A county education authority equips its secondary schools by tender. It needs a small desktop robot arm kit with six servos: five arm axes and a gripper. Pupils build it, program it to move pencils and small blocks, and take it apart for the next class. It is used indoors, dry, at 10 to 30 °C, in 45-minute lessons. Spares must be obtainable for five years, with bought parts from more than one supplier.

The schools own the base boards, the 5 V, 5 A adapters and the servo controllers. The controllers have three-pin headers at 2.54 mm pitch (ground, 5 V, 50 Hz pulse).

The maker is a small teaching-equipment firm. It has a laser cutter, a lathe, a small mill, and resin and filament printers. It buys sheet metal work, mouldings, castings, turned parts and hobby electronics from the usual suppliers.

| Need | Target or limit |
|---|---|
| Volume | 200 kits a year |
| Payload | 10 g at every reach |
| Torque at each joint | 0.18 N m briefly, and to withstand it when blocked |
| Reach, shoulder axis to fingertips | at least 180 mm |
| Height standing straight (shelf) | at most 300 mm |
| Travel of each arm joint | at least 80° each way from straight |
| Gripper | opens at least 50 mm at the tips; holds a 7 to 8 mm pencil and 10 mm blocks |
| Base | within a 70 mm square; four 2 mm screws near its corners, on a 68 mm circle |
| Mass without controller | at most 150 g |
| Tools for assembly | at most three simple hand tools |
| Cost of parts and making | about €45 a kit, without controller |

## Design

**1. What the brief loads**

The worst pose is the arm stretched out level with 10 g in the jaws, because the shoulder then holds everything beyond it. The second case is a blocked joint: every horn, seat and plate must take 0.18 N m. The third is tipping. The stretched arm's centre of mass lies well outside a 70 mm base, so the four board screws are part of the design.

**2. Which servo**

A standard-size hobby servo weighs about 40 g, and six make 240 g against a limit of 150 g for the whole arm. A metal-geared micro servo weighs about 13 g and would bring this arm to about 162 g with its extension leads. The 9 g plastic-geared SG90 gives 0.18 N m at stall and half of that for long. It is also cheap and sold by many suppliers, so all six joints use it. Six stalled at 0.7 A draw 4.2 A, within the 5 A supply.

**3. Link length against shoulder torque**

From the wrist pitch axis to the fingertips is 48.1 + 14.5 + 35 = 97.6 mm. A link needs 23.5 mm for its fork and 21.3 mm for the servo below its upper axis, so it can't be shorter than 44.8 mm. It is 46 mm long, which leaves 1.2 mm under the servo's tab. Reach is 46 + 46 + 97.6 = 189.6 mm.

Links of 70 mm would use up the 300 mm shelf height and ask about 0.118 N m of the shoulder. Even 55 mm, with a rung and a window between fork and servo, would ask about 0.098 N m, 9 % more than the servo holds for long. With 46 mm links, the estimated masses and centres give:

| Joint | Working (g × mm from the axis) | Needed | Held for long / stall |
|---|---|---|---|
| Shoulder | 16×33 + 16×79 + 16×117 + 19×155 + 10×174, and 4 g of small parts at 90 | 0.085 N m | 0.09 / 0.18 |
| Elbow | the same, from 46 mm further out | 0.051 N m | 0.09 / 0.18 |
| Wrist pitch | 16×25 + 19×63 + 10×82 | 0.024 N m | 0.09 / 0.18 |
| Wrist roll | 19×10 + 10×21 | 0.004 N m | 0.09 / 0.18 |
| Base | 2.9 N on the rim × 29.5 mm × 0.1 friction | 0.009 N m | 0.09 / 0.18 |

**4. Pitch joints held on both sides**

An arm hung on the servo's shaft alone would be simpler. But the output has 0.06 mm of play in a bearing 6.3 mm long, which is 0.55°, or 1.8 mm sideways at the tips from the shoulder alone. A fork with a second pivot about 30 mm away cuts that to about 0.5 mm.

The servo lies across the top of the lower member, and the next fork straddles it. The link's web starts 19.5 mm from the axis. The servo's tab corner reaches 12.4 mm, so the fork swings past.

On the idler side an M2 screw is tightened on a 3 mm steel sleeve. The cheek turns on sleeve and screw head and touches no thread. Its bore is drilled to 3.1 mm.

The servo stands on a step and is held by one tab screw, driven through a hole in the opposite plate. A cradle with 0.15 mm of play a side backs this up, so printing variation doesn't keep a servo out.

**5. A base that carries tilt without a bearing**

Left to the servo's shaft, 0.085 N m over 6.3 mm puts 14 N on each end of its bearing. A 50 × 65 mm ball bearing would cure that, but at about 50 g it breaks the mass limit.

Instead the disc hangs on a double-arm horn, 0.2 mm above a greased land on the drum's rim. When the arm reaches out, the disc tilts 0.2 ÷ 29.5 = 0.4°, which the shaft's own play allows, and the rim takes 2.9 N. The gap also keeps the horn screw from clamping disc to drum. A ring on the rim centres the disc.

**6. One servo, two fingers**

A parallel-jaw linkage needs extra bars and pivots. Two fingers with gear sectors need one pivot besides the servo. The sectors are module 0.55 with 24 teeth to the circle, on centres 13.3 mm apart.

- Each finger swings 60°, which opens the tips to about 67 mm.
- At 0.09 N m the tips press with 0.09 ÷ (2 × 0.035) = 1.3 N.
- If only the second finger is blocked, all the stall torque crosses the mesh: 0.18 N m ÷ 6.6 mm = 27 N. In sectors 5 mm thick like the jaws, that is about 50 MPa at the root of a tooth loaded at its tip, which is near PLA's strength. The sectors are therefore 10 mm thick, for 50 × 5 ÷ 10 = 25 MPa.
- Notches 19 mm ahead of the pivots leave 6.7 mm between them when shut, for a pencil.

**7. Printed pieces, because 200 kits can't pay for moulds**

Seven moulds at €2,000 each would add €70 to each of the first year's kits. Laser-cut sheet needs no tools, but each link becomes several plates with their own screws. Filament printing puts servo seat, horn seat and fork in one piece, and spares can be printed for years. PLA is stiff enough and suits a classroom, but not a hot car.

| Piece | How it is printed | What that asks of the shape |
|---|---|---|
| Base drum | floor down | rim underside and lead passage slope, so no supports |
| Turntable | disc down | running face is the flat bed face |
| Two links, wrist yoke | lying flat | layers run along cheeks and prongs |
| Gripper frame | on the face under the fingers | servo window and pilots stand upright |
| Two fingers | flat, fine layers | teeth are drawn in the layer plane |

A seat tight all round a horn could split the layers. Each seat therefore stands at least 0.15 mm clear, and only crush ribs grip: three at the hub and two on each arm.

**8. Bought parts and leads**

- Six servos with 250 mm leads, five single horns and one double horn.
- Nine flanged 2 × 8 tab screws and six 2 × 5 horn screws.
- Three M2 × 6 pivot screws with 2 mm sleeves, and one M2 × 12 finger screw with an 8 mm sleeve.
- Three 300 mm servo extension leads for the outer three servos, about 10 g together.

The base lead leaves through a 9 mm opening in the drum, and the roll lead through a slot in the yoke. The others hang free, the gripper's in a loop.

**9. Order of assembly and service**

1. Centre all servos.
2. Pass the base lead out of the drum, then slide in its servo and screw it down.
3. Grease the land. Press the double horn into the turntable, set both on the spline and drive the horn screw.
4. For each pitch joint, press a horn into the cheek over a wooden block and screw the servo to it inside the fork. Slide the set into its cradle, then fit tab screw, sleeve and pivot screw.
5. Pass the roll lead through its slot and fit that servo.
6. Fit the gripper frame, its servo, the idler finger, then the driven finger with the jaws symmetric. Its horn lies deep in the gear sector and is pushed home with the driver.
7. Screw the base to its board and plug in the leads, the outer three through their extensions.

Pivot screw and tab screw release a pitch servo together with the arm beyond it; its horn screw then frees the servo.

**10. Check against the brief**

The model that follows leaves out the three extension leads.

| Target | Verdict |
|---|---|
| 10 g at every reach | Not yet shown, as the masses are estimates: stretched level, the shoulder needs 0.085 N m, 5 % under its continuous torque and 47 % of stall. That leaves only about 460 g × mm for the pull of the extension leads, so the pieces are to be weighed, the sum redone and the shoulder's torque measured with them fitted. If it is over, the hand must be made lighter |
| 0.18 N m at each joint | The servo's rating gives it, but withstanding it isn't shown. The gripper's teeth are at 25 MPa, about half of PLA's strength, without the effect of their sharp roots, which are to be rounded or allowed for; seats, ribs, gear teeth and the idler's pivot, which is loaded about 5 mm from the frame, to be tested at stall, as is how long a blocked servo stands the heat |
| Reach 180 mm | Met, 189.6 mm |
| Height 300 mm | Met, about 250 mm |
| 80° each way | 81.4° if the servo turns its nominal 180°: 90° less half a step of the 21-tooth spline. With 1.4° to spare, each supplier's servo is to be measured |
| Gripper | Opening met, 67 mm. Pencil met by size. A 10 mm block held to its full depth needs friction of about 0.2, to be tested |
| Base | Met: 62 mm square, ears included; holes on 68 mm |
| 150 g | About 128 g estimated, and 138 g with the extension leads, to be weighed |
| Three tools | Met: cross-head driver, 1.3 mm hex key, wooden block |
| 5 V, 5 A and headers | Supply and pin order met; the outer three leads reach the headers with the kit's extensions. From the gripper's servo to the board is 46 + 46 + 63 + 60 = 215 mm, and bends take about 60 mm, so 250 + 300 mm of lead leaves 275 mm on the board |
| 200 kits a year | About 10 printing hours a kit, or 2,000 a year, to be tested and set against the printers' free hours |
| Spares for five years | Met for prints; second suppliers of the M2 screws and sleeves to be confirmed |
| €45 | Not costed, nor are the extension leads, so parts and printing must be priced before release; plastic-geared servos, tool-free printing and the plain base land serve it |
| Taken apart for each class | Horns can stay in their pieces, but screw holes in PLA wear. Repeated building is to be tested, and holes that strip need metal inserts, with M2 machine screws instead of tapping screws |
| 45-minute lessons, 10 to 30 °C | The room suits PLA, which softens near 55 °C; how warm the shoulder servo makes its seat in a lesson is to be measured |

Weak spots, all open; the authority is to be asked about them, and its answer isn't in yet:

- The arm sags without power, and no arm joint has a stop outside its servo. A parking rest and printed stops would cure this.
- The hand hangs on one horn; a second bearing would relieve it.
- If the second finger is blocked at full torque, the gear teeth carry about half of PLA's strength, and a knock on top of that may break them. A larger module would strengthen them.
- The idler finger may droop about 0.1 ÷ 7.8 × 35 = 0.45 mm at its tip, from the play in its bore, to be tested.
- PLA relaxes, so the crush ribs may loosen; small screws through the horns' own holes would then be needed.
- The outer three leads need extensions to reach the controller.

design.py (build123d, millimetres) builds the pieces and their assembly, and ends with product, the parts list, where each made piece names the folder of its shop programs. Its other words: bodies: what moves as one, the first standing still; joins: how the copies of a body hold; joints: a tree, each at 0 in the pose drawn; couples: gears, screws, belts and cables; cables: drawn only; order: each copy with the way it comes from, and how far; show: about six seconds of the product at work; stands: false if it is held, hung or bolted down; mounted: what a wall, door or bench holds; carries: the load of its use; yearly: how many are made in a year; spec: the ratings, loads, sizes and flows of such a product; drives: what moves each axis; tools: tool points with their payload.

FILE: design.py
"""Six-servo desktop arm: eight printed pieces, six SG90 micro servos, their horns, screws and leads."""
from math import acos, atan2, cos, degrees, pi, radians, sin, tan

from build123d import *


# ---- Pose, degrees
BASE, SHOULDER, ELBOW, PITCH, ROLL = -5, -38, 39, 81, -3  # from the middle of each servo's travel, where the arm stands straight
JAW_OPEN, JAW_MOST = 30, 60  # each finger, from shut
JAW_SQUEEZE = 3  # the servo is sent so far past shut, which takes up the gears' play and presses the jaws together
SERVO_TRAVEL = 180

# ---- SG90 micro servo: z along its shaft from the bottom of the case, lead end toward +x
SERVO_LENGTH, SERVO_WIDTH, SERVO_SHOULDER, SERVO_TOP = 22.2, 11.8, 22.6, 26.8
SERVO_CORNER = 0.6
SERVO_MID = (SERVO_WIDTH - SERVO_LENGTH) / 2  # middle of the case, from the shaft
TAB_SPAN, TAB_UNDER, TAB_TOP, TAB_PITCH, TAB_SLIT = 32.2, 16, 18.5, 27.6, 1.1
TAB_HOLES = (SERVO_MID - TAB_PITCH / 2, SERVO_MID + TAB_PITCH / 2)
DOME_D, SMALL_DOME_D, SMALL_DOME_X = 11.6, 5, 6.2
SEAMS, SEAM = (4.5, 15), 0.2  # between the three shells
LEAD_Z, LEAD_NOTCH = 4.5, (1, 4, 1.6)
CASE_SCREW_GRID, CASE_SCREW_D, CASE_SCREW_LENGTH, CASE_SCREW_PITCH = (19, 8.6), 1.2, 18, 0.25
CASE_HEAD_D, CASE_HEAD, CASE_WELL_D = 2.2, 0.8, 2.4
SPLINE_D, SPLINE_ROOT_D, SPLINE_TEETH, SPLINE_TOP = 4.8, 4.4, 21, 29.5
OUTPUT_FOOT, OUTPUT_BORE_D = 20.5, 4.86  # the output's plain bearing in the top shell
SEAT_PLAY = 0.4  # a side, round the case where it isn't seated
CRADLE_PLAY = 0.15  # a side, round the gear domes of a pitch servo
THRUST_GAP = 0.3  # running gap of the gripper frame to the roll servo's dome, and of the driven finger to the frame

# ---- Servo horns: z from the hub's lower face
HORN_HUB_D, HORN_TIP_D, HORN_REACH, HORN_HEIGHT, HORN_ARM = 7, 4, 14, 3.9, 1.5
HORN_SOCKET = HORN_HEIGHT - HORN_ARM
HORN_TAPER = (HORN_HUB_D - HORN_TIP_D) / 2 / HORN_REACH  # of each flank
HORN_Z = SPLINE_TOP - HORN_SOCKET  # on the servo
HORN_SEAT, HORN_WELL_D = 3.1, 4.6  # where the screw's head bears
HORN_HOLE_D, HORN_HOLES, HORN_HOLE_PITCH = 1, 6, 2
HORN_PLAY, HORN_GRIP = 0.15, 0.05  # a side: the seat's walls stand clear and only its crush ribs are tight, so the horn has no play and doesn't split the print
RIB_D, HUB_RIBS, ARM_RIB_X = 2, 3, 12  # crush ribs round the hub, and on both flanks of an arm, where they carry the torque

# ---- Screws
SCREW_D, SCREW_HEAD_D, SCREW_HEAD = 2, 3.8, 1.6
SCREW_PITCH, SCREW_POINT, SCREW_HOLE_D, PILOT_D = 0.9, 1.6, 2.2, 1.6
TAB_SCREW, HORN_SCREW = 8, 5  # lengths
FLANGE_D, FLANGE = 5, 0.5
PILOT_DEPTH = TAB_SCREW - (TAB_TOP - TAB_UNDER) + 1
LEAD_IN = 0.4  # chamfer on seats and ends

# ---- Pivots: an M2 screw is tightened on a steel sleeve, and the cheek or the idler finger turns on that
PIVOT_HEAD_D, PIVOT_HEAD, PIVOT_KEY, PIVOT_BORE_D = 3, 2, 1.3, 3.1  # the small head lengthens the cheek's journal
PIVOT_D, PIVOT_PITCH, PIVOT_LENGTH = 2, 0.4, 6
PIVOT_GRIP, PIVOT_PILOT_D = 2 * PIVOT_D, 1.7  # it forms its own thread
SLEEVE_D, SLEEVE_BORE_D, PIVOT_SLEEVE, FINGER_SLEEVE = 3, 2.1, PIVOT_LENGTH - PIVOT_GRIP, 8
FINGER_SCREW = FINGER_SLEEVE + PIVOT_GRIP  # its length
FINGER_HEAD_D, FINGER_HEAD = 3.8, 1.3  # to keep the finger on
CHEEK_GAP = 0.5  # the horn holds the fork sideways

# ---- Base drum
DRUM_D, DRUM_HEIGHT = 62, 29.5
DRUM_WALL, DRUM_FLOOR, RIM_WIDTH, RIM_HEIGHT = 2, 2, 3.2, 3
LAND_D, LAND_GAP = 60.4, 0.2  # greased land on the rim, inside the open seam: it catches the disc as that tilts, and the horn screw can't clamp the two
SPIGOT_WALL, SPIGOT_HEIGHT, SPIGOT_PLAY = 1, 1.6, 0.2  # ring on the rim, which centres the disc by a groove
EARS, EAR_ANGLE, EAR_CIRCLE_D, EAR_WIDTH, EAR_THICK, EAR_HOLE_D, EAR_CORNER = 4, 45, 68, 6, 3, 2.5, 2.2
LEAD_HOLE_D, LEAD_HOLE_Z = 9, 8.5
POST_LENGTH, POST_WIDTH, POST_SHIFT = 7, 14, 2

# ---- Turntable
DISC_GAP, DISC_THICK, DISC_HOLE_D, DISC_HOLE_X, DISC_RECESS = 0.5, 5, 6, 23.5, 15.5
DISC_Z = DRUM_HEIGHT + DISC_GAP
DOME_GAP = 0.2  # the disc stays clear of the base servo
BASE_SERVO_Z = DISC_Z - DOME_GAP - SERVO_TOP
BRACKET_DEPTH, BRACKET_RISE, BRACKET_ACCESS_D, TALL_CORNER, SHORT_CORNER = 20, 25, 7, 8, 3.5
SHOULDER_Z = DISC_Z + DISC_THICK + BRACKET_RISE

# ---- Links: z along the link from its lower axis, horn side toward +y
LINK_LENGTH, LINK_DEPTH, END_R = 46, 12, 7.5  # hardly longer than fork and servo need, to spare the shoulder
PLATE_IN, FORK_OUT = SERVO_SHOULDER / 2 + SEAT_PLAY, 20.5
PLATE_OUT = PLATE_IN + PIVOT_GRIP
FORK_IN = PLATE_OUT + CHEEK_GAP
FORK_TOP, FORK_WEB, CORNER_R = 23.5, 4, 1
SHORT_PLATE_DROP, ACCESS_D, LINK_RECESS = 4, 5.8, 16.8
PITCH_SERVO_Y = SEAT_PLAY - PLATE_IN  # the servo's bottom

# ---- Wrist yoke
YOKE_FORK_TOP, PRONG_TOP, PRONG_OUT, YOKE_RECESS = 19.5, 37, 16.4, 15.5
SLOT_LENGTH, SLOT_WIDTH = 8.6, 4
SLOT_SKIN = 1  # all that is left of the prong beside its slot, on the side where the servo slides in
ROLL_SERVO_Z = PRONG_TOP - TAB_UNDER
PALM_Z = ROLL_SERVO_Z + SERVO_TOP + THRUST_GAP  # from the pitch axis to the back of the gripper frame

# ---- Gripper frame: z forward from its back, x toward the fingers' side
PALM_THICK, PALM_TOP, PALM_NEAR, PALM_FAR, PALM_CORNER = 5, -8, -17.5, 23.5, 6
FRAME_TOP, FRAME_LENGTH, GRIP_Z = 9.8, 24, 14.5
BRIDGE_WIDTH = 8.4  # over the servo's shoulder, for the idler finger's pivot
GRIP_SERVO_X = FRAME_TOP - TAB_TOP  # the servo's bottom
FRAME_BOTTOM = GRIP_SERVO_X + SERVO_SHOULDER + SEAT_PLAY + PIVOT_GRIP

# ---- Fingers: outlines as (outward, forward) from the pivot, jaws shut
MODULE, TEETH, PRESSURE_ANGLE, TOOTH_THINNING = 0.55, 24, 20, 0.05  # teeth to the full circle
GEAR_PLAY = 0.1  # on the centre distance; the play of the tab screws in their holes sets the mesh
PIVOT_SPAN = MODULE * TEETH + GEAR_PLAY
FINGER_THICK, SECTOR_THICK, FINGER_LENGTH, POINT_R = 5, 10, 35, 0.5  # the gear sectors are thicker than the jaws, for a blocked finger
JAW_FACE = (GEAR_PLAY - PIVOT_SPAN) / 2
SERRATIONS, SERRATION_PITCH, SERRATION_SLOPE, SERRATION_DEPTH = 6, 2, 1.4, 0.6
NOTCH_BOTTOM, NOTCH_SPUR, SPUR_FOOT = (-3.3, 19), (-5, 14.8), (-3.3, 12.8)
DRIVEN_BACK = ((6.5, 30.2), (10, 21.5), (12.3, -2.3), (4.5, -3))  # crown, start of the straight, heel, root
IDLER_BACK = ((5, 30.5), (8.3, 21), (7, -1.2), (5, -1.2))
DRIVEN_THROAT, IDLER_THROAT = (-2, 5.4), (-4.7, 3.4)
DRIVEN_SECTOR, IDLER_SECTOR = (30, 14), (67.5, 13)  # first tooth in degrees inward of forward, number of teeth
FINGER_HORN_ANGLE, FINGER_RECESS, FINGER_WELL_D = 30, 14.5, 7.2
IDLER_FLOAT = 0.2  # end float of the idler finger on its sleeve
FINGER_HUB = FINGER_SLEEVE - IDLER_FLOAT  # under the idler's well
FINGER_Z, IDLER_Z = (FRAME_BOTTOM + gap - GRIP_SERVO_X for gap in (THRUST_GAP, IDLER_FLOAT))  # on the servo

# ---- Leads: three cores side by side, in a three-way socket of 2.54 pitch
CORE_D, CORES = 1.2, ("#4a2418", "#c8281c", "#f08a1e")  # ground, supply, signal
SOCKET, SOCKET_PITCH, SOCKET_WAY, SOCKET_PIN = (14, 8, 2.6), 2.54, 1.5, 0.64
SOCKET_COLLAR, SOCKET_STEP, SOCKET_BEVEL = 4.5, 0.2, 0.5  # the two bevels key it
LATCH_ROOT, LATCH, LATCH_SLIT, LATCH_WINDOW, CONTACT_LUG = 6, 3, 0.3, 1.6, 1.1
CONTACT_BACK, CONTACT_LENGTH = 3, 10
LEAD_WAY = 5  # room for the base servo's lead under its post

ON = (Align.CENTER, Align.CENTER, Align.MIN)
UNDER = (Align.CENTER, Align.CENTER, Align.MAX)
FROM_X = (Align.MIN, Align.CENTER)
FLIP = Rot(180, 0, 0)
GRIP_SERVO = Plane((GRIP_SERVO_X, PIVOT_SPAN / 2, GRIP_Z), x_dir=(0, 1, 0), z_dir=(1, 0, 0))  # upside down in its frame


def polar(radius, angle):
    return radius * cos(radians(angle)), radius * sin(radians(angle))


def across(y, z=0):
    """The plane square to a pitch axis at y: its x runs along the link, its normal toward the horn side."""
    return Plane((0, y, z), x_dir=(0, 0, 1), z_dir=(0, 1, 0))


def horn_outline(reach=HORN_REACH, play=0.0, arms=1):
    """A horn's tapered arm along +x, or the recess that takes it."""
    root = HORN_HUB_D / 2 + play
    tip, flank = root - HORN_TAPER * reach, degrees(acos(HORN_TAPER))
    (x0, y0), (x1, y1) = polar(root, flank), polar(tip, flank)
    with BuildSketch() as outline:
        Circle(root)
        with PolarLocations(0, arms):
            Polygon((x0, -y0), (reach + x1, -y1), (reach + x1, y1), (x0, y0), align=None)
        with PolarLocations(reach, arms):
            Circle(tip)
    return outline.sketch


def spline_outline():
    with BuildSketch() as outline:
        Polygon(*[polar((SPLINE_ROOT_D if k % 2 else SPLINE_D) / 2, k * 180 / SPLINE_TEETH) for k in range(2 * SPLINE_TEETH)], align=None)
    return outline.sketch


def cross_outline(span):
    with BuildSketch() as outline:
        with PolarLocations(0, 2, angular_range=180):
            Rectangle(span, span / 4)
    return outline.sketch


def link_outline(length):
    """A plate along +x whose end is an arc about the axis at the origin."""
    with BuildSketch() as outline:
        Circle(END_R)
        Rectangle(2 * END_R, LINK_DEPTH, mode=Mode.INTERSECT)
        Rectangle(length, LINK_DEPTH, align=FROM_X)
    return outline.sketch


def crush_rib(height):
    """A round rib on z = 0, with a lead-in at its top."""
    with BuildPart() as rib:
        Cylinder(RIB_D / 2, height, align=ON)
        chamfer(rib.edges().group_by(Axis.Z)[-1], LEAD_IN)
    return rib.part


def horn_seat(depth, floor, reach, arms=1):
    """What is cut away for a horn: the recess with its lead-in above z = 0, the hub's hole below, both less their crush ribs."""
    stand_off = RIB_D / 2 - HORN_GRIP  # of a rib's centre, from the horn
    with BuildPart() as seat:
        extrude(horn_outline(reach, HORN_PLAY, arms), amount=depth - LEAD_IN)
        loft([Plane.XY.offset(depth - LEAD_IN + flare) * horn_outline(reach, flare + HORN_PLAY, arms) for flare in (0, LEAD_IN)], ruled=True)
        Cylinder(HORN_HUB_D / 2 + HORN_PLAY, floor, align=UNDER)
        with Locations((0, 0, -floor)), PolarLocations(HORN_HUB_D / 2 + stand_off, HUB_RIBS, 180):
            add(crush_rib(floor), mode=Mode.SUBTRACT)
        with PolarLocations(ARM_RIB_X, arms), GridLocations(0, 2 * (HORN_HUB_D / 2 - HORN_TAPER * ARM_RIB_X + stand_off), 1, 2):
            add(crush_rib(HORN_ARM + LEAD_IN), mode=Mode.SUBTRACT)
    return seat.part


def pivot_bore(length):
    """What is cut away for a pivot above z = 0: a plain bore with its lead-in."""
    bore, mouth = PIVOT_BORE_D / 2, LEAD_IN / 2
    with BuildPart() as cut:
        Cylinder(bore, length, align=ON)
        with Locations((0, 0, length)):
            Cone(bore, bore + mouth, mouth, align=UNDER)
    return cut.part


def fork(top, recess):
    """Two cheeks and their web: one takes the horn, the other turns on the pivot."""
    floor = PITCH_SERVO_Y + SPLINE_TOP
    with BuildPart() as part:
        extrude(across(0) * link_outline(top), amount=FORK_OUT, both=True)
        fillet(part.edges().filter_by(Axis.X).group_by(Axis.Z)[-1], CORNER_R)
        with Locations((0, 0, top - FORK_WEB)):
            Box(LINK_DEPTH, 2 * FORK_IN, top + END_R, align=UNDER, mode=Mode.SUBTRACT)
        chamfer(part.edges().filter_by(GeomType.CIRCLE).filter_by_position(Axis.Z, -END_R, 0), LEAD_IN)
        with Locations(across(floor)):
            add(horn_seat(FORK_OUT - floor, floor - FORK_IN, recess), mode=Mode.SUBTRACT)
        with Locations(across(-FORK_IN).location * FLIP):
            add(pivot_bore(FORK_OUT - FORK_IN), mode=Mode.SUBTRACT)
    return part.part


def servo_seat(tall, short, depth, drop, access_d):
    """The plates round a pitch servo, from its axis down by drop. tall carries the pivot, short the cradle and the step that the case stands on."""
    step_y, step_top = PITCH_SERVO_Y + TAB_TOP, SERVO_MID - SERVO_LENGTH / 2
    with BuildPart() as seat:
        extrude(across(-PLATE_OUT) * tall, amount=PLATE_OUT - PLATE_IN)
        extrude(across(PLATE_IN) * short, amount=PLATE_OUT - PLATE_IN)
        chamfer(seat.edges().filter_by(GeomType.CIRCLE).filter_by_position(Axis.Z, 0, END_R + LEAD_IN), LEAD_IN)
        with BuildSketch(across(PLATE_IN)):  # the cradle has a little play round both gear domes: it roughly centres the shaft, and backs up step and tab screw against the torque
            Circle(DOME_D / 2 + CRADLE_PLAY)
            SlotCenterToCenter(2 * SMALL_DOME_X, SMALL_DOME_D + 2 * CRADLE_PLAY)
        extrude(amount=PLATE_OUT - PLATE_IN, mode=Mode.SUBTRACT)
        with BuildSketch(across(step_y, -drop)):
            Rectangle(drop + step_top, depth, align=FROM_X)
        extrude(amount=PLATE_IN - step_y)
        chamfer(seat.edges().sort_by_distance((0, step_y, step_top))[0], LEAD_IN)
        with BuildSketch(across(step_y, TAB_HOLES[0])):
            Circle(PILOT_D / 2)
        extrude(amount=PILOT_DEPTH, mode=Mode.SUBTRACT)
        with BuildSketch(across(-PLATE_OUT)):
            Circle(PIVOT_PILOT_D / 2)
            with Locations((TAB_HOLES[0], 0)):
                Circle(access_d / 2)  # for the tab screw and its driver
        extrude(amount=PLATE_OUT - PLATE_IN, mode=Mode.SUBTRACT)
    return seat.part


def tooth_outline():
    """One involute tooth along +x, with radial flanks inside the base circle."""
    pitch_r, pressure = MODULE * TEETH / 2, radians(PRESSURE_ANGLE)
    radii = (pitch_r * cos(pressure), pitch_r, pitch_r + MODULE)

    def half_angle(radius):
        roll = acos(radii[0] / radius)
        return degrees((pi * MODULE / 2 - TOOTH_THINNING) / (2 * pitch_r) + tan(pressure) - pressure - tan(roll) + roll)

    left, right = ([polar(radius, way * half_angle(radius)) for radius in radii] for way in (1, -1))
    with BuildSketch() as tooth:
        with BuildLine():
            Polyline(left[0], (0, 0), right[0])
            ThreePointArc(*right)
            Line(right[-1], left[-1])
            ThreePointArc(*left)
        make_face()
    return tooth.sketch


def finger(side, back, throat, sector):
    """A flat serrated jaw on a gear sector; side is the sign of x that is outward."""
    def at(point):
        return side * point[0], point[1]

    crown, straight, heel, root = back
    saw = [(JAW_FACE + SERRATION_DEPTH * (k % 2), FINGER_LENGTH - SERRATION_PITCH * (k // 2) - SERRATION_SLOPE * (k % 2)) for k in range(2 * SERRATIONS + 1)]
    first, count = sector
    with BuildSketch() as gear:
        Circle(MODULE * (TEETH - 2.5) / 2)  # root circle
        with Locations(*[Rot(0, 0, 90 + side * (first + k * 360 / TEETH)) for k in range(count)]):
            add(tooth_outline())
    with BuildPart() as part:
        with BuildSketch() as outline:
            with BuildLine():
                Polyline(*map(at, saw))
                ThreePointArc(at(saw[-1]), at(NOTCH_BOTTOM), at(NOTCH_SPUR))
                Polyline(*map(at, (NOTCH_SPUR, SPUR_FOOT, throat, root, heel, straight)))
                ThreePointArc(at(straight), at(crown), at(saw[0]))
            make_face()
            fillet([outline.vertices().sort_by_distance(at(corner))[0] for corner in (heel, saw[0])], POINT_R)
            add(gear.sketch)
        extrude(amount=FINGER_THICK)
        extrude(Plane.XY.offset(FINGER_THICK) * gear.sketch, amount=SECTOR_THICK - FINGER_THICK)
    return part.part


# ---- Printed pieces
def make_base_drum():
    outside, inside = DRUM_D / 2, DRUM_D / 2 - DRUM_WALL
    rim, rim_foot = outside - RIM_WIDTH, DRUM_HEIGHT - RIM_HEIGHT
    land, land_top = LAND_D / 2, DISC_Z - LAND_GAP
    spigot, spigot_top = rim + SPIGOT_WALL, DISC_Z + SPIGOT_HEIGHT
    post_top = BASE_SERVO_Z + TAB_UNDER
    along_servo = Rot(0, 0, EAR_ANGLE)  # the servo's lead end faces the opening in the wall
    with BuildPart() as drum:
        with BuildSketch(Plane.XZ):
            Polygon((0, 0), (outside, 0), (outside, DRUM_HEIGHT), (land, DRUM_HEIGHT), (land, land_top),
                    (spigot, land_top), (spigot, spigot_top - LEAD_IN), (spigot - LEAD_IN, spigot_top), (rim, spigot_top),
                    (rim, rim_foot), (inside, rim_foot - RIM_HEIGHT), (inside, DRUM_FLOOR), (0, DRUM_FLOOR), align=None)
        revolve(axis=Axis.Z)
        with BuildSketch():
            with PolarLocations(EAR_CIRCLE_D / 2 - EAR_WIDTH / 2, EARS, EAR_ANGLE):
                RectangleRounded(2 * EAR_WIDTH, EAR_WIDTH, EAR_CORNER)
            Circle(inside, mode=Mode.SUBTRACT)
            with PolarLocations(EAR_CIRCLE_D / 2, EARS, EAR_ANGLE):
                Circle(EAR_HOLE_D / 2, mode=Mode.SUBTRACT)
        extrude(amount=EAR_THICK)
        with BuildSketch(Plane(along_servo).offset(DRUM_FLOOR)):  # two posts under the servo's tabs
            with Locations((SERVO_MID, -POST_SHIFT)):
                RectangleRounded(SERVO_LENGTH + 2 * POST_LENGTH, POST_WIDTH, CORNER_R)
                Rectangle(SERVO_LENGTH + 2 * SEAT_PLAY, POST_WIDTH, mode=Mode.SUBTRACT)
        extrude(amount=post_top - DRUM_FLOOR)
        chamfer(drum.edges(Select.LAST).group_by(Axis.Z)[-1].sort_by(SortBy.LENGTH)[-2:], LEAD_IN)
        with Locations(*[along_servo * Pos(x, 0, post_top) for x in TAB_HOLES]):
            Cylinder(PILOT_D / 2, post_top - DRUM_FLOOR, align=UNDER, mode=Mode.SUBTRACT)
        outward = Plane(along_servo * Plane.YZ.location)
        with BuildSketch(outward):  # the post at the lead end is open to one side, so the lead slides under it unbent
            back, edge, eaves = -LEAD_WAY / 2, POST_WIDTH / 2 - POST_SHIFT, BASE_SERVO_Z + LEAD_Z + CORE_D
            Polygon((back, DRUM_FLOOR), (edge, DRUM_FLOOR), (edge, eaves + edge - back), (back, eaves), align=None)
        extrude(amount=SERVO_WIDTH / 2 + 2 * POST_LENGTH, mode=Mode.SUBTRACT)
        with Locations(outward.offset(rim).location * Pos(0, LEAD_HOLE_Z)):
            flare = inside + LEAD_IN - rim
            Cylinder(LEAD_HOLE_D / 2, RIM_WIDTH, align=ON, mode=Mode.SUBTRACT)
            Cone(LEAD_HOLE_D / 2 + flare, LEAD_HOLE_D / 2, flare, align=ON, mode=Mode.SUBTRACT)  # lead-in for the socket
    return drum.part


def make_turntable():
    floor = BASE_SERVO_Z + SPLINE_TOP - DISC_Z

    def post(top, corner):
        with BuildSketch() as outline:
            with Locations((-BRACKET_RISE, 0)):
                Rectangle(BRACKET_RISE + top, BRACKET_DEPTH, align=FROM_X)
            fillet(outline.vertices().group_by(Axis.X)[-1], corner)
        return outline.sketch

    with BuildPart() as table:
        Cylinder(DRUM_D / 2, DISC_THICK, align=ON)
        chamfer(table.edges().filter_by(GeomType.CIRCLE), LEAD_IN)
        with BuildSketch():  # groove for the drum's spigot
            Circle(DRUM_D / 2 - RIM_WIDTH + SPIGOT_WALL + SPIGOT_PLAY)
            Circle(DRUM_D / 2 - RIM_WIDTH - LEAD_IN, mode=Mode.SUBTRACT)
        extrude(amount=SPIGOT_HEIGHT + SEAT_PLAY, mode=Mode.SUBTRACT)
        with PolarLocations(DISC_HOLE_X, 2):
            Cylinder(DISC_HOLE_D / 2, DISC_THICK, align=ON, mode=Mode.SUBTRACT)
        with Locations((0, 0, floor)):
            add(horn_seat(DISC_THICK - floor, floor, DISC_RECESS, arms=2), mode=Mode.SUBTRACT)
        with Locations((0, 0, DISC_THICK + BRACKET_RISE)):
            add(servo_seat(post(END_R, TALL_CORNER), post(-SHORT_PLATE_DROP, SHORT_CORNER), BRACKET_DEPTH, BRACKET_RISE, BRACKET_ACCESS_D))
    return table.part


def make_link():
    drop = LINK_LENGTH - FORK_TOP
    with BuildSketch() as short:
        with Locations((-drop, 0)):
            Rectangle(drop - SHORT_PLATE_DROP, LINK_DEPTH, align=FROM_X)
    tall = Rot(0, 0, 180) * link_outline(drop)
    with BuildPart() as link:
        add(fork(FORK_TOP, LINK_RECESS))
        with Locations((0, 0, LINK_LENGTH)):
            add(servo_seat(tall, short.sketch, LINK_DEPTH, drop, ACCESS_D))
    return link.part


def make_wrist_yoke():
    prong_in = SERVO_LENGTH / 2 + SEAT_PLAY
    with BuildPart() as yoke:
        add(fork(YOKE_FORK_TOP, YOKE_RECESS))
        with BuildSketch(Plane.XY.offset(YOKE_FORK_TOP)):
            Rectangle(LINK_DEPTH, 2 * PRONG_OUT)
            Rectangle(LINK_DEPTH, 2 * prong_in, mode=Mode.SUBTRACT)
        extrude(amount=PRONG_TOP - YOKE_FORK_TOP)
        chamfer(yoke.edges().group_by(Axis.Z)[-1].filter_by(Axis.Y), CORNER_R)  # a round would overhang on the printer's bed
        chamfer(yoke.edges().group_by(Axis.Z)[-1].filter_by(Axis.X), LEAD_IN)
        roots = [(prong_in, YOKE_FORK_TOP), (PRONG_OUT, YOKE_FORK_TOP), (FORK_IN, YOKE_FORK_TOP - FORK_WEB)]
        fillet([yoke.edges().sort_by_distance((0, way * y, z))[0] for y, z in roots for way in (1, -1)], CORNER_R)
        with Locations(*[(0, way * TAB_PITCH / 2, PRONG_TOP) for way in (1, -1)]):
            Cylinder(PILOT_D / 2, PILOT_DEPTH, align=UNDER, mode=Mode.SUBTRACT)
        with BuildSketch(Plane.XY.offset(YOKE_FORK_TOP)):  # the roll servo's lead and socket pass here
            half, skin, face = SLOT_WIDTH / 2, SLOT_SKIN - PRONG_OUT, CORNER_R - prong_in
            Polygon((-half, -FORK_OUT), (half, -FORK_OUT), (half, skin), (LINK_DEPTH / 2, skin), (LINK_DEPTH / 2, face),
                    (-half - LEAD_IN, face), (-half - LEAD_IN, -prong_in), (-half, -prong_in - LEAD_IN), align=None)
        extrude(amount=SLOT_LENGTH, mode=Mode.SUBTRACT)
    return yoke.part


def make_gripper_frame():
    floor = ROLL_SERVO_Z + SPLINE_TOP - PALM_Z
    with BuildPart() as frame:
        with BuildSketch() as palm:
            Polygon((PALM_TOP, PALM_NEAR), (FRAME_BOTTOM, PALM_NEAR), (FRAME_BOTTOM, PALM_FAR), (PALM_TOP, PALM_FAR), align=None)
            fillet(palm.vertices().group_by(Axis.X)[0], PALM_CORNER)
        extrude(amount=PALM_THICK)
        with Locations(Pos(0, 0, floor) * Rot(0, 0, 90)):
            add(horn_seat(PALM_THICK - floor, floor, LINK_RECESS), mode=Mode.SUBTRACT)
        with BuildSketch(GRIP_SERVO.offset(TAB_TOP)):
            with Locations((SERVO_MID, PALM_THICK - GRIP_Z)):
                Rectangle(TAB_SPAN, FRAME_LENGTH - PALM_THICK, align=(Align.CENTER, Align.MIN))
            with Locations((SERVO_MID, 0)):
                Rectangle(SERVO_LENGTH + 2 * SEAT_PLAY, SERVO_WIDTH + 2 * SEAT_PLAY, mode=Mode.SUBTRACT)
        extrude(amount=FRAME_BOTTOM - FRAME_TOP)
        seat = frame.faces().filter_by_position(Axis.X, FRAME_TOP - LEAD_IN, FRAME_TOP + LEAD_IN)[0]
        chamfer(seat.inner_wires()[0].edges(), LEAD_IN)
        with BuildSketch(GRIP_SERVO.offset(SERVO_SHOULDER + SEAT_PLAY)):  # bridge
            with Locations((-PIVOT_SPAN, 0)):
                Rectangle(BRIDGE_WIDTH, SERVO_WIDTH + 2 * SEAT_PLAY)
                Circle(PIVOT_PILOT_D / 2, mode=Mode.SUBTRACT)
        extrude(amount=PIVOT_GRIP)
        with Locations(*[GRIP_SERVO.location * Pos(x, 0, TAB_TOP) for x in TAB_HOLES]):
            Cylinder(PILOT_D / 2, PILOT_DEPTH, align=ON, mode=Mode.SUBTRACT)
    return frame.part


def make_driven_finger():
    floor = SPLINE_TOP - FINGER_Z
    with BuildPart() as part:
        add(finger(1, DRIVEN_BACK, DRIVEN_THROAT, DRIVEN_SECTOR))
        with Locations(Pos(0, 0, floor) * Rot(0, 0, 90 - FINGER_HORN_ANGLE)):
            add(horn_seat(SECTOR_THICK - floor, floor, FINGER_RECESS), mode=Mode.SUBTRACT)
    return part.part


def make_idler_finger():
    with BuildPart() as part:
        add(finger(-1, IDLER_BACK, IDLER_THROAT, IDLER_SECTOR))
        with Locations((0, 0, SECTOR_THICK)):
            Cylinder(FINGER_WELL_D / 2, SECTOR_THICK - FINGER_HUB, align=UNDER, mode=Mode.SUBTRACT)
        with Locations(Pos(0, 0, FINGER_HUB) * FLIP):  # it is put over the sleeve, so its lead-in faces the frame
            add(pivot_bore(FINGER_HUB), mode=Mode.SUBTRACT)
    return part.part


# ---- Bought pieces
CASE_SCREW_SPOTS = [Pos(SERVO_MID, 0) * spot for spot in GridLocations(*CASE_SCREW_GRID, 2, 2).locations]
SOCKET_WAYS = GridLocations(0, SOCKET_PITCH, 1, len(CORES)).locations


def make_servo_case():
    """Motor, four spur stages, potentiometer and driver board come inside it, as sold."""
    with BuildPart() as case:
        with BuildSketch() as plan:
            with Locations((SERVO_MID, 0)):
                RectangleRounded(SERVO_LENGTH, SERVO_WIDTH, SERVO_CORNER)
        extrude(amount=SERVO_SHOULDER)
        chamfer(case.edges().group_by(Axis.Z)[0], SEAM)
        with BuildSketch(*[Plane.XY.offset(z) for z in SEAMS]):
            add(plan.sketch)
            offset(plan.sketch, -SEAM, mode=Mode.SUBTRACT)
        extrude(amount=SEAM, mode=Mode.SUBTRACT)
        with BuildSketch(Plane.XY.offset(TAB_UNDER)):
            with Locations((SERVO_MID, 0)):
                RectangleRounded(TAB_SPAN, SERVO_WIDTH, SERVO_CORNER)
            for x, way in zip(TAB_HOLES, (Align.MAX, Align.MIN)):
                with Locations((x, 0)):
                    Circle(SCREW_HOLE_D / 2, mode=Mode.SUBTRACT)
                    Rectangle(TAB_SPAN - TAB_PITCH, TAB_SLIT, align=(way, Align.CENTER), mode=Mode.SUBTRACT)
        extrude(amount=TAB_TOP - TAB_UNDER)
        with BuildSketch(Plane.XY.offset(SERVO_SHOULDER)):
            Circle(DOME_D / 2)
            with Locations((-SMALL_DOME_X / 2, 0)):
                SlotCenterToCenter(SMALL_DOME_X, SMALL_DOME_D)
        extrude(amount=SERVO_TOP - SERVO_SHOULDER)
        chamfer(case.edges().group_by(Axis.Z)[-1], LEAD_IN)
        with Locations((0, 0, OUTPUT_FOOT)):
            Cylinder(OUTPUT_BORE_D / 2, SERVO_TOP - OUTPUT_FOOT, align=ON, mode=Mode.SUBTRACT)
        with Locations((SERVO_WIDTH / 2, 0, LEAD_Z)):
            Box(*LEAD_NOTCH, align=(Align.MAX, Align.CENTER, Align.CENTER), mode=Mode.SUBTRACT)
        with Locations(*CASE_SCREW_SPOTS):
            Cylinder(CASE_WELL_D / 2, CASE_HEAD, align=ON, mode=Mode.SUBTRACT)
            Cylinder(CASE_SCREW_D / 2, CASE_HEAD + CASE_SCREW_LENGTH, align=ON, mode=Mode.SUBTRACT)
    return case.part


def make_servo_screw():
    with BuildPart() as screw:
        Cylinder(CASE_HEAD_D / 2, CASE_HEAD, align=ON)
        fillet(screw.edges().group_by(Axis.Z)[0], CASE_HEAD / 2)
        Cylinder(CASE_SCREW_D / 2, CASE_HEAD + CASE_SCREW_LENGTH, align=ON)
        extrude(cross_outline(CASE_SCREW_D), amount=CASE_HEAD / 2, mode=Mode.SUBTRACT)
    return screw.part


def make_servo_output():
    with BuildPart() as output:
        with Locations((0, 0, OUTPUT_FOOT)):
            Cylinder(SPLINE_D / 2, SERVO_TOP - OUTPUT_FOOT, align=ON)
        extrude(Plane.XY.offset(SERVO_TOP) * spline_outline(), amount=SPLINE_TOP - SERVO_TOP)
        with Locations((0, 0, SPLINE_TOP)):
            Cylinder(PILOT_D / 2, TAB_SCREW, align=UNDER, mode=Mode.SUBTRACT)
    return output.part


def horn(arms):
    with BuildPart() as part:
        Cylinder(HORN_HUB_D / 2, HORN_SOCKET, align=ON)
        chamfer(part.edges().group_by(Axis.Z)[0], SEAM)
        extrude(spline_outline(), amount=HORN_SOCKET, mode=Mode.SUBTRACT)
        Cone(SPLINE_D / 2 + SEAM, SPLINE_D / 2 + SEAM - 2 * LEAD_IN, 2 * LEAD_IN, align=ON, mode=Mode.SUBTRACT)  # lead-in for the spline
        extrude(Plane.XY.offset(HORN_SOCKET) * horn_outline(arms=arms), amount=HORN_ARM)
        with Locations((0, 0, HORN_HEIGHT)):
            CounterBoreHole(SCREW_HOLE_D / 2, HORN_WELL_D / 2, HORN_HEIGHT - HORN_SEAT)
            for k in range(HORN_HOLES):
                with PolarLocations(HORN_REACH + HORN_HOLE_D / 2 - k * HORN_HOLE_PITCH, arms):
                    Hole(HORN_HOLE_D / 2)
    return part.part


def make_horn():
    return horn(1)


def make_double_horn():
    return horn(2)  # the base's


def tapping_screw(length, flange=0.0):
    """Cross-recessed pan head on z = 0, shank downward."""
    top = flange + SCREW_HEAD
    with BuildPart() as screw:
        Cylinder(SCREW_HEAD_D / 2, top, align=ON)
        fillet(screw.edges().group_by(Axis.Z)[-1], SCREW_HEAD / 2)
        if flange:
            Cylinder(FLANGE_D / 2, flange, align=ON)
        Cylinder(SCREW_D / 2, length - SCREW_POINT, align=UNDER)
        with Locations((0, 0, -length)):
            Cone(SCREW_D / 10, SCREW_D / 2, SCREW_POINT, align=ON)
        extrude(Plane.XY.offset(top) * cross_outline(SCREW_D), amount=-SCREW_D / 2, mode=Mode.SUBTRACT)
    return screw.part


def make_tab_screw():
    return tapping_screw(TAB_SCREW, FLANGE)


def make_horn_screw():
    return tapping_screw(HORN_SCREW)


def socket_screw(head_d, head, length):
    """Round head with a hexagon socket on z = 0, shank downward."""
    with BuildPart() as screw:
        Cylinder(head_d / 2, head, align=ON)
        Cylinder(PIVOT_D / 2, length, align=UNDER)
        ends = screw.edges().filter_by(GeomType.CIRCLE).sort_by(Axis.Z)
        chamfer([ends[0], ends[-1]], LEAD_IN / 2)
        with BuildSketch(Plane.XY.offset(head)):
            RegularPolygon(PIVOT_KEY / 2, 6, major_radius=False)
        extrude(amount=-head * 2 / 3, mode=Mode.SUBTRACT)
    return screw.part


def make_pivot_screw():
    return socket_screw(PIVOT_HEAD_D, PIVOT_HEAD, PIVOT_LENGTH)


def make_finger_screw():
    return socket_screw(FINGER_HEAD_D, FINGER_HEAD, FINGER_SCREW)


def sleeve(length):
    with BuildPart() as tube:
        Cylinder(SLEEVE_D / 2, length, align=ON)
        Cylinder(SLEEVE_BORE_D / 2, length, align=ON, mode=Mode.SUBTRACT)
    return tube.part


def make_pivot_sleeve():
    return sleeve(PIVOT_SLEEVE)


def make_finger_sleeve():
    return sleeve(FINGER_SLEEVE)


def make_lead_socket():
    """Three-way servo socket along +x from its back."""
    length, width, thick = SOCKET
    with BuildPart() as socket:
        Box(SOCKET_COLLAR, width, thick, align=(Align.MIN, Align.CENTER, Align.CENTER))
        with BuildSketch(Plane.YZ.offset(SOCKET_COLLAR)) as nose:
            with Locations((0, SOCKET_STEP / 2)):
                Rectangle(width - 2 * SOCKET_STEP, thick - SOCKET_STEP)
            chamfer(nose.vertices().group_by(Axis.Y)[0], SOCKET_BEVEL)
        extrude(amount=length - SOCKET_COLLAR)
        with Locations(*SOCKET_WAYS):
            Box(length, SOCKET_WAY, SOCKET_WAY, align=(Align.MIN, Align.CENTER, Align.CENTER), mode=Mode.SUBTRACT)
        with BuildSketch(Plane.XY.offset(thick / 2)):  # a window over each contact, and the slits round its latch
            with Locations(*SOCKET_WAYS), Locations((LATCH_ROOT, 0)):
                Rectangle(LATCH + LATCH_WINDOW, SOCKET_WAY + LATCH_SLIT, align=FROM_X)
                Rectangle(LATCH, SOCKET_WAY - LATCH_SLIT, align=FROM_X, mode=Mode.SUBTRACT)
        extrude(amount=-thick / 2, mode=Mode.SUBTRACT)
    return socket.part


def make_socket_contact():
    """Crimped box contact for a 0.64 square pin; its lug stands in the socket's window, in front of the latch."""
    with BuildPart() as contact:
        with BuildSketch(Plane.YZ.offset(CONTACT_BACK)):
            Rectangle(SOCKET_WAY, SOCKET_WAY)
        extrude(amount=CONTACT_LENGTH)
        with BuildSketch():
            with Locations((LATCH_ROOT + LATCH, 0)):
                Rectangle(LATCH_WINDOW, SOCKET_WAY, align=FROM_X)
        extrude(amount=CONTACT_LUG)
        with BuildSketch(Plane.YZ.offset(LATCH_ROOT)):
            Rectangle(SOCKET_PIN, SOCKET_PIN)
        extrude(amount=CONTACT_LENGTH, mode=Mode.SUBTRACT)
    return contact.part

# ---- Where everything stands
DRUM = Rot(0, 0, -BASE)
UPRIGHT = Pos(0, 0, SHOULDER_Z)
UPPER_ARM = UPRIGHT * Rot(0, SHOULDER, 0)
FOREARM = UPPER_ARM * Pos(0, 0, LINK_LENGTH) * Rot(0, ELBOW, 0)
YOKE = FOREARM * Pos(0, 0, LINK_LENGTH) * Rot(0, PITCH, 0)
PALM = YOKE * Pos(0, SERVO_MID, PALM_Z) * Rot(0, 0, ROLL)
CROSSWISE = across(PITCH_SERVO_Y).location
GRIP = PALM * GRIP_SERVO.location
SERVOS = [  # base, shoulder, elbow, pitch, roll, gripper
    DRUM * Pos(0, 0, BASE_SERVO_Z) * Rot(0, 0, EAR_ANGLE),
    UPRIGHT * CROSSWISE,
    UPPER_ARM * Pos(0, 0, LINK_LENGTH) * CROSSWISE,
    FOREARM * Pos(0, 0, LINK_LENGTH) * CROSSWISE,
    YOKE * Pos(0, SERVO_MID, ROLL_SERVO_Z) * Rot(0, 0, -90),
    GRIP,
]
HORN_ANGLES = (BASE - EAR_ANGLE, SHOULDER, ELBOW, PITCH, 180 + ROLL, 90 - FINGER_HORN_ANGLE - JAW_OPEN)
OUTPUTS = [place * Rot(0, 0, angle) for place, angle in zip(SERVOS, HORN_ANGLES)]
HORNS = [output * Pos(0, 0, HORN_Z) for output in OUTPUTS]
DRIVEN_FINGER = GRIP * Pos(0, 0, FINGER_Z) * Rot(0, 0, -JAW_OPEN)
IDLER_PIVOT = GRIP * Pos(-PIVOT_SPAN, 0, IDLER_Z)
PIVOTS = [member * across(-PLATE_OUT).location * FLIP for member in (UPPER_ARM, FOREARM, YOKE)]
TAB_SCREWS = [  # with the number of their servo
    *[(1, SERVOS[0] * Pos(x, 0, TAB_TOP)) for x in TAB_HOLES],
    *[(n, SERVOS[n - 1] * Pos(TAB_HOLES[0], 0, TAB_UNDER) * FLIP) for n in (2, 3, 4)],
    *[(5, SERVOS[4] * Pos(x, 0, TAB_TOP)) for x in TAB_HOLES],
    *[(6, SERVOS[5] * Pos(x, 0, TAB_UNDER) * FLIP) for x in TAB_HOLES],
]
LEADS = [  # one a servo: the points it runs through, by the body that carries them, then the way its socket points and faces
    ({"base": [(13, 15, 7), (20, 24, 8.5), (28, 27, 11), (34, 19, 15), (36, 2, 19), (33, -15, 16), (24, -28, 17), (14, -35, 17), (8, -35, 23), (2, -35, 30),
               (-7, -35, 31), (-16, -34, 24), (-24, -34, 12), (-34, -36, 4), (-45, -43, 2), (-56, -54, 1.3)]}, (-9, -11, 0), (0, 0, 1)),
    ({"turntable": [(-5, -7, 72), (-12, -8, 71), (-19, -13, 69), (-21, -22, 69), (-15, -36, 62), (-12, -50, 54), (-15, -63, 42), (-28, -75, 33), (-44, -84, 28)]}, (-11, -7, -4), (0, -1, 2)),
    ({"upper arm": [(-41.5, -7, 108), (-48.5, -9, 98), (-50, -11, 80), (-47, -12, 68)],
      "turntable": [(-33, -12, 61), (-21, -13, 60), (-15, -13, 53), (-15, -15, 44), (-21, -18, 38.5), (-31, -23, 34.5)]}, (-13, -4, -4), (0, -1, 2)),
    ({"forearm": [(-27.5, -3, 155), (-29.5, 5, 158), (-31.5, 18, 156), (-33.5, 26, 144), (-36, 27, 122)], "upper arm": [(-39, 27, 94), (-39, 20, 72)],
      "turntable": [(-29, -4, 58), (-22, -21, 52), (-13, -28, 49), (1, -30, 54), (11, -30, 65), (18, -30, 85), (20, -30, 98)]}, (2, 0, 14), (-1, -2, 0)),
    ({"wrist": [(-3.1, -18, 145.6), (-5.6, -25, 144), (-10.6, -30, 140)], "forearm": [(-17, -36, 133), (-29, -42, 119), (-41, -42, 105)], "upper arm": [(-47, -34, 90), (-42, -19, 78)],
      "turntable": [(-40, -6, 61), (-33, 6, 50), (-20, 21, 41), (-5, 33, 36), (11, 38, 27), (31, 38, 21), (49, 34, 16)]}, (5, -6, -12), (2, -1, 1)),
    ({"hand": [(33.9, 15, 154.9), (33.4, 22, 160.9), (31.4, 25, 169), (21, 22, 184), (6, 10, 192), (-6, -7, 188), (-13, -19, 176), (-14, -25, 161), (-13, -25, 139), (-7, -20, 117),
               (1, -10, 102), (9, 2, 97), (22, 18, 100), (32, 31, 112), (33, 36, 125)]}, (0, 0, 1), (0, -1, 0)),
]
SOCKETS = [Plane([*run.values()][-1][-1], x_dir=way, z_dir=Vector(way).cross(Vector(face)).cross(Vector(way))).location for run, way, face in LEADS]

if __name__ == "__main__":
    link, case, output, single_horn, socket = make_link(), make_servo_case(), make_servo_output(), make_horn(), make_lead_socket()
    case_screw, tab_screw, horn_screw = make_servo_screw(), make_tab_screw(), make_horn_screw()
    pivot_screw, pivot_sleeve, contact = make_pivot_screw(), make_pivot_sleeve(), make_socket_contact()
    assembly = Compound(children=[
        DRUM * make_base_drum(),  # Base drum-1
        Pos(0, 0, DISC_Z) * make_turntable(),  # Turntable-1
        UPPER_ARM * link,  # Link-1
        FOREARM * link,  # Link-2
        YOKE * make_wrist_yoke(),  # Wrist yoke-1
        PALM * make_gripper_frame(),  # Gripper frame-1
        DRIVEN_FINGER * make_driven_finger(),  # Driven finger-1
        IDLER_PIVOT * Rot(0, 0, JAW_OPEN) * make_idler_finger(),  # Idler finger-1
        *[place * case for place in SERVOS],  # Servo case
        *[place * spot * case_screw for place in SERVOS for spot in CASE_SCREW_SPOTS],  # Servo screw
        *[place * output for place in OUTPUTS],  # Servo output
        HORNS[0] * make_double_horn(),  # Double horn-1
        *[place * single_horn for place in HORNS[1:]],  # Horn
        *[place * Pos(0, 0, HORN_SEAT) * horn_screw for place in HORNS],  # Horn screw
        *[place * tab_screw for _, place in TAB_SCREWS],  # Flanged screw
        *[place * pivot_sleeve for place in PIVOTS],  # Pivot sleeve
        *[place * Pos(0, 0, PIVOT_SLEEVE) * pivot_screw for place in PIVOTS],  # Pivot screw
        IDLER_PIVOT * Pos(0, 0, -IDLER_FLOAT) * make_finger_sleeve(),  # Finger sleeve-1
        IDLER_PIVOT * Pos(0, 0, FINGER_HUB) * make_finger_screw(),  # Finger screw-1
        *[place * socket for place in SOCKETS],  # Lead socket
        *[place * way * contact for place in SOCKETS for way in SOCKET_WAYS],  # Socket contact
    ])


def point(place):
    return [round(v, 3) for v in place.position]


def heading(place, sign=1):
    """The z axis of a place."""
    return [round(sign * v, 5) for v in Plane(place).z_dir]


def servo(n):
    """The copies that stand still in servo n."""
    return [f"Servo case-{n}", *[f"Servo screw-{4 * n - k}" for k in range(4)]]


def plug(n):
    """The copies at the end of lead n."""
    return [f"Lead socket-{n}", *[f"Socket contact-{len(CORES) * n - k}" for k in range(len(CORES))]]


def case_thread(spot):
    """Where a case screw holds in the top shell."""
    return {"d": CASE_SCREW_D, "pitch": CASE_SCREW_PITCH, "from": point(spot * Pos(0, 0, SEAMS[1])), "to": point(spot * Pos(0, 0, CASE_HEAD + CASE_SCREW_LENGTH))}


def pivot_thread(length):
    return {"male": True, "d": PIVOT_D, "pitch": -PIVOT_PITCH, "from": [0, 0, 0], "to": [0, 0, -length]}


def tab_screws(n):
    return [f"Flanged screw-{k}" for k, (owner, _) in enumerate(TAB_SCREWS, 1) if owner == n]


def hinge(name, on, moves, n, pose):
    """The joint that servo n drives, through the servo's whole travel."""
    return {"name": name, "type": "hinge", "on": on, "moves": moves, "at": point(HORNS[n - 1]), "axis": heading(SERVOS[n - 1]),
            "range": [-SERVO_TRAVEL / 2 - pose, SERVO_TRAVEL / 2 - pose]}


def put(copies, place, travel, sign=1):
    return {"put": copies, "from": heading(place, sign), "travel": travel}


def put_servo(n, *moves):
    """Servo n, brought in by straight moves that are given from its seat outward."""
    return {"put": [*servo(n), f"Servo output-{n}"], "path": [[round(v, 3) for v in move] for move in moves]}


def lay_socket(n):
    """The socket comes crimped on its lead, which passes no hole: it is only let go where it hangs."""
    return put(plug(n), UPRIGHT, 10)


def thread_socket(n, mouth, detour, away):
    """The socket of servo n goes ahead of it through an opening, from the place mouth along its x axis; away and detour keep it clear before and after."""
    rest, start = Plane(SOCKETS[n - 1]), Plane(mouth)
    pairs = [(rest.x_dir, start.x_dir), (rest.y_dir, start.y_dir), (rest.z_dir, start.z_dir)]
    axis = sum((a.cross(b) for a, b in pairs), Vector())
    angle = degrees(atan2(axis.length, sum(a.dot(b) for a, b in pairs) - 1))
    outside = start.origin + 2 * SOCKET[0] * start.x_dir
    spots = [rest.origin, rest.origin + detour, outside + detour, outside, start.origin, start.origin + away]
    return {"put": plug(n), "turn": {"at": point(SOCKETS[n - 1]), "axis": [round(v, 5) for v in axis.normalized()], "angle": round(angle, 2)},
            "path": [[round(v, 3) for v in b - a] for a, b in zip(spots, spots[1:])]}


def horn_steps(n, member, horn_copy):
    """A piece that hangs on its horn alone: the horn is pressed home on the bench, and the two go onto servo n together."""
    place, group = SERVOS[n - 1], f"{AXES[n - 1]} horn set"
    return [{"group": group, "steps": [{"put": [member]}, put([horn_copy], place, 40)]}, put([f"@{group}"], place, 15), put([f"Horn screw-{n}"], place, 45)]


def pitch_steps(n, lower, member, upper):
    """A pitch joint. On the bench the horn is pressed into its cheek, on an anvil, and the servo is screwed to it inside the fork.
    The set then slides into the lower member's cradle, which lines up the pivot."""
    place, group, pivot = SERVOS[n - 1], f"{AXES[n - 1]} set", f"{AXES[n - 1]} pivot"
    off_spline = -(HORN_SOCKET + SEAT_PLAY) * Plane(place).z_dir
    return [{"group": group, "steps": [{"put": [member]}, put([f"Horn-{n - 1}"], place, 10), put_servo(n, off_spline, -30 * Plane(upper).z_dir), put([f"Horn screw-{n}"], place, 10)]},
            put([f"@{group}"], lower, 35), put(tab_screws(n), place, 35, -1),
            {"group": pivot, "steps": [{"put": [f"Pivot screw-{n - 1}"]}, put([f"Pivot sleeve-{n - 1}"], place, 8)]}, put([f"@{pivot}"], place, 12, -1), lay_socket(n)]


def lead(n):
    """The three cores of servo n, side by side from the notch in its case to their contacts. JR pinout, windows up and nose ahead: ground right, supply in the middle, signal left."""
    run, case, socket = LEADS[n - 1][0], Plane(SERVOS[n - 1]), Plane(SOCKETS[n - 1])
    bodies = [BODIES[n - 1], *[body for body, spots in run.items() for _ in spots]]
    spots = [case.from_local_coords((SERVO_WIDTH / 2 - LEAD_NOTCH[0], 0, LEAD_Z)), *[Vector(spot) for spots in run.values() for spot in spots]]
    ways = [case.x_dir, *[((b - a).normalized() + (c - b).normalized()).normalized() for a, b, c in zip(spots, spots[1:], spots[2:])], socket.x_dir]
    sides = [case.y_dir]
    for way in ways[1:]:
        sides.append((sides[-1] - way * sides[-1].dot(way)).normalized())
    twist = degrees(atan2(sides[-1].cross(socket.y_dir).dot(ways[-1]), sides[-1].dot(socket.y_dir)))
    sides = [side.rotate(Axis((0, 0, 0), way), twist * k / (len(ways) - 1)) for k, (side, way) in enumerate(zip(sides, ways))]
    steps = [CORE_D] * (len(spots) - 1) + [SOCKET_PITCH]
    crimp = (bodies[-1], socket.from_local_coords((CONTACT_BACK, 0, 0)), socket.x_dir, socket.y_dir, SOCKET_PITCH)
    return [{"d": CORE_D, "finish": f"{colour} plastic",
             "through": [[body, [round(v, 2) for v in spot + side * step * k], [round(v, 3) for v in way]] for body, spot, way, side, step in [*zip(bodies, spots, ways, sides, steps), crimp]]}
            for k, colour in enumerate(CORES, -1)]


SG90 = "SG90 micro servo 4.8 V 0.7 A 9 g, 180 degrees, with position board and lead"
PLUG = "JR servo plug, three-way socket at 2.54, crimped on the servo's lead"
STALL, SPEED = 0.18, 600  # N m, and degrees a second without load; half of stall may be held for long
PAYLOAD = 0.01  # kg; stretched out level, arm and payload ask 47 % of the shoulder's stall torque, just under what it may hold for long
WHITE = "#f4f4f2 plastic"
BODIES = ("base", "turntable", "upper arm", "forearm", "wrist", "hand")
AXES = ("base", "shoulder", "elbow", "wrist pitch", "wrist roll", "grip")

product = {
    "name": "Six-servo desktop robot arm kit",
    "yearly": 200,
    "pieces": {
        **{name: {"folder": name.lower().replace(" ", "_"), "material": "PLA", "finish": WHITE}
           for name in ("Base drum", "Turntable", "Link", "Wrist yoke", "Gripper frame", "Driven finger", "Idler finger")},
        "Servo case": {"bought": SG90, "finish": "#14308f plastic", "material": "PC", "grams": 8.1,
                       "threads": [{"male": False, **case_thread(spot)} for spot in CASE_SCREW_SPOTS]},
        "Servo screw": {"bought": SG90, "finish": "nickel", "material": "steel", "grams": 0.15, "threads": [{"male": True, **case_thread(Pos(0, 0))}]},
        "Servo output": {"bought": SG90, "finish": "white plastic", "material": "acetal (POM)", "grams": 0.3},
        "Horn": {"bought": "SG90 single-arm horn, 21-tooth spline", "finish": "#e4e4dc plastic", "material": "PA6", "grams": 0.2},
        "Double horn": {"bought": "SG90 double-arm horn, 21-tooth spline", "finish": "#e4e4dc plastic", "material": "PA6", "grams": 0.3},
        "Horn screw": {"bought": f"TAPPING {SCREW_D}x{HORN_SCREW}"},
        "Flanged screw": {"bought": f"flanged pan-head tapping screw {SCREW_D} x {TAB_SCREW}, cross recess", "finish": "nickel", "material": "steel", "grams": 0.3,
                          "threads": [{"male": True, "d": SCREW_D, "pitch": -SCREW_PITCH, "from": [0, 0, 0], "to": [0, 0, -TAB_SCREW]}]},
        "Lead socket": {"bought": PLUG, "finish": "black plastic", "material": "PA6", "grams": 0.21},
        "Socket contact": {"bought": PLUG, "finish": "nickel", "material": "phosphor bronze", "grams": 0.03},
        "Pivot screw": {"bought": f"small-head socket cap screw M{PIVOT_D} x {PIVOT_LENGTH}, head {PIVOT_HEAD_D} x {PIVOT_HEAD}, plated", "finish": "nickel", "material": "steel", "grams": 0.2,
                        "threads": [pivot_thread(PIVOT_LENGTH)]},
        "Finger screw": {"bought": f"low-head socket cap screw M{PIVOT_D} x {FINGER_SCREW}, head {FINGER_HEAD_D} x {FINGER_HEAD}, plated", "finish": "nickel", "material": "steel", "grams": 0.3,
                         "threads": [pivot_thread(FINGER_SCREW)]},
        **{name: {"bought": f"plain spacer sleeve for M{PIVOT_D}, {SLEEVE_D} x {SLEEVE_BORE_D} x {length}, plated", "finish": "nickel", "material": "steel"}
           for name, length in (("Pivot sleeve", PIVOT_SLEEVE), ("Finger sleeve", FINGER_SLEEVE))},
    },
    "bodies": {  # the sockets belong to no link: they hang on their leads and follow them; each is listed with a link that its lead passes
        "base": ["Base drum-1"],
        "turntable": ["Turntable-1", "Servo output-1", "Double horn-1", "Horn screw-1", *servo(2), *tab_screws(2), "Pivot screw-1", "Pivot sleeve-1", *plug(2), *plug(3), *plug(4), *plug(5)],
        "upper arm": ["Link-1", "Servo output-2", "Horn-1", "Horn screw-2", *servo(3), *tab_screws(3), "Pivot screw-2", "Pivot sleeve-2"],
        "forearm": ["Link-2", "Servo output-3", "Horn-2", "Horn screw-3", *servo(4), *tab_screws(4), "Pivot screw-3", "Pivot sleeve-3"],
        "wrist": ["Wrist yoke-1", "Servo output-4", "Horn-3", "Horn screw-4", *servo(5), *tab_screws(5)],
        "hand": ["Gripper frame-1", "Servo output-5", "Horn-4", "Horn screw-5", *servo(6), *tab_screws(6), "Finger screw-1", "Finger sleeve-1", *plug(6)],
        "driven finger": ["Driven finger-1", "Servo output-6", "Horn-5", "Horn screw-6"],
        "idler finger": ["Idler finger-1"],
    },
    # Hub and arm are tight on their crush ribs. Where the PLA relaxes, the ribs still key the arm, and the horn shuts the piece in against the rim, the dome or the frame
    "joins": [[horn_copy, member, "press"] for horn_copy, member in (
        ("Double horn-1", "Turntable-1"), ("Horn-1", "Link-1"), ("Horn-2", "Link-2"), ("Horn-3", "Wrist yoke-1"), ("Horn-4", "Gripper frame-1"), ("Horn-5", "Driven finger-1"))],
    "joints": [
        hinge("base", "base", "turntable", 1, BASE),
        hinge("shoulder", "turntable", "upper arm", 2, SHOULDER),
        hinge("elbow", "upper arm", "forearm", 3, ELBOW),
        hinge("wrist pitch", "forearm", "wrist", 4, PITCH),
        hinge("wrist roll", "wrist", "hand", 5, ROLL),
        {"name": "grip", "type": "hinge", "on": "hand", "moves": "driven finger", "at": point(HORNS[5]), "axis": heading(GRIP, -1), "range": [-JAW_OPEN - JAW_SQUEEZE, JAW_MOST - JAW_OPEN]},
        {"name": "idler", "type": "hinge", "on": "hand", "moves": "idler finger", "at": point(IDLER_PIVOT), "axis": heading(GRIP, -1)},
    ],
    "couples": [{"follows": "idler", "drive": "grip", "ratio": -1, "between": ["Idler finger-1", "Driven finger-1"]}],
    "drives": [{"joint": name, "by": [f"Servo case-{n}", f"Servo output-{n}"], "rated": STALL / 2, "peak": STALL, "speed": SPEED, "brake": False} for n, name in enumerate(AXES, 1)],
    "tools": [{"on": "Gripper frame-1", "at": point(GRIP * Pos(-PIVOT_SPAN / 2, NOTCH_BOTTOM[1], FINGER_Z + FINGER_THICK / 2)), "payload_kg": PAYLOAD}],
    # Supply: one rail, 5 V at 5 A for six servos of 0.7 A, from a short-circuit-proof adapter through the servo shield of a separate controller, whose supply switch is the stop
    # Each servo holds its own driver and potentiometer, and has no brake. Lead n goes to channel n of the shield: brown ground, red 5 V, orange 50 Hz pulses.
    # 1 base, through the drum's wall; 2 shoulder, 3 elbow and 4 wrist pitch, out between the cheeks; 5 wrist roll, through the yoke's slot; 6 gripper, in a free loop.
    # All six leads are 250 long and hang free, and in use the outer three are plugged into the kit's 300 long extension leads, which aren't drawn; 1 to 3 are drawn without their spare length
    "cables": [core for n in range(1, 7) for core in lead(n)],
    "order": [
        {"put": ["Base drum-1"]},
        thread_socket(1, DRUM * Rot(0, 0, EAR_ANGLE) * Pos(SERVO_WIDTH / 2 + POST_LENGTH + SEAT_PLAY, 0, LEAD_HOLE_Z), Vector(0, 0, 40), Vector(0, 0, 35)),
        put_servo(1, 8 * Plane(SERVOS[0]).y_dir, (0, 0, 35)), put(tab_screws(1), UPRIGHT, 25),
        *horn_steps(1, "Turntable-1", "Double horn-1"),
        *pitch_steps(2, UPRIGHT, "Link-1", UPPER_ARM),
        *pitch_steps(3, UPPER_ARM, "Link-2", FOREARM),
        *pitch_steps(4, FOREARM, "Wrist yoke-1", YOKE),
        thread_socket(5, YOKE * Pos(0, SOCKET[0] / 2, YOKE_FORK_TOP + SLOT_LENGTH / 2) * Rot(0, 90, -90), Vector(0, -90, 0), 20 * Plane(YOKE).z_dir),
        put_servo(5, 15 * Plane(YOKE).x_dir), put(tab_screws(5), YOKE, 20),
        *horn_steps(5, "Gripper frame-1", "Horn-4"),
        put_servo(6, -35 * Plane(GRIP).z_dir), put(tab_screws(6), GRIP, 30, -1), lay_socket(6),
        {"group": "idler set", "steps": [{"put": ["Finger screw-1"]}, put(["Finger sleeve-1"], GRIP, 15, -1), put(["Idler finger-1"], GRIP, 15, -1)]}, put(["@idler set"], GRIP, 12),
        *horn_steps(6, "Driven finger-1", "Horn-5"),
    ],
    "show": [
        {"move": {"base": 40, "shoulder": 73, "elbow": 6, "wrist pitch": -1, "grip": 20}, "seconds": 1.4},
        {"move": {"grip": -27}, "seconds": 0.5},
        {"move": {"shoulder": 35, "elbow": -20, "wrist pitch": -35}, "seconds": 0.9},
        {"move": {"base": -50, "wrist roll": -80}, "seconds": 1.2},
        {"move": {"shoulder": 73, "elbow": 6, "wrist pitch": -1, "wrist roll": 0}, "seconds": 1},
        {"move": {"grip": 20}, "seconds": 0.4},
        {"move": {"base": 0, "shoulder": 0, "elbow": 0, "wrist pitch": 0, "grip": 0}, "seconds": 1.2},
    ],
    "stands": False, "mounted": ["Base drum-1"],  # it tips at full reach unless its four ears are screwed to a board; board and screws are the user's
    "carries": [{"on": ["Driven finger-1", "Idler finger-1"], "newtons": round(9.81 * PAYLOAD, 2)}],
    "spec": {
        "grams": 128,
        "volts": 5,
        "mates": [["Base drum-1", f"PCD {EAR_CIRCLE_D}"]],
        "loads": [{"joint": name, "newton_metres": STALL} for name in AXES],
    },
}
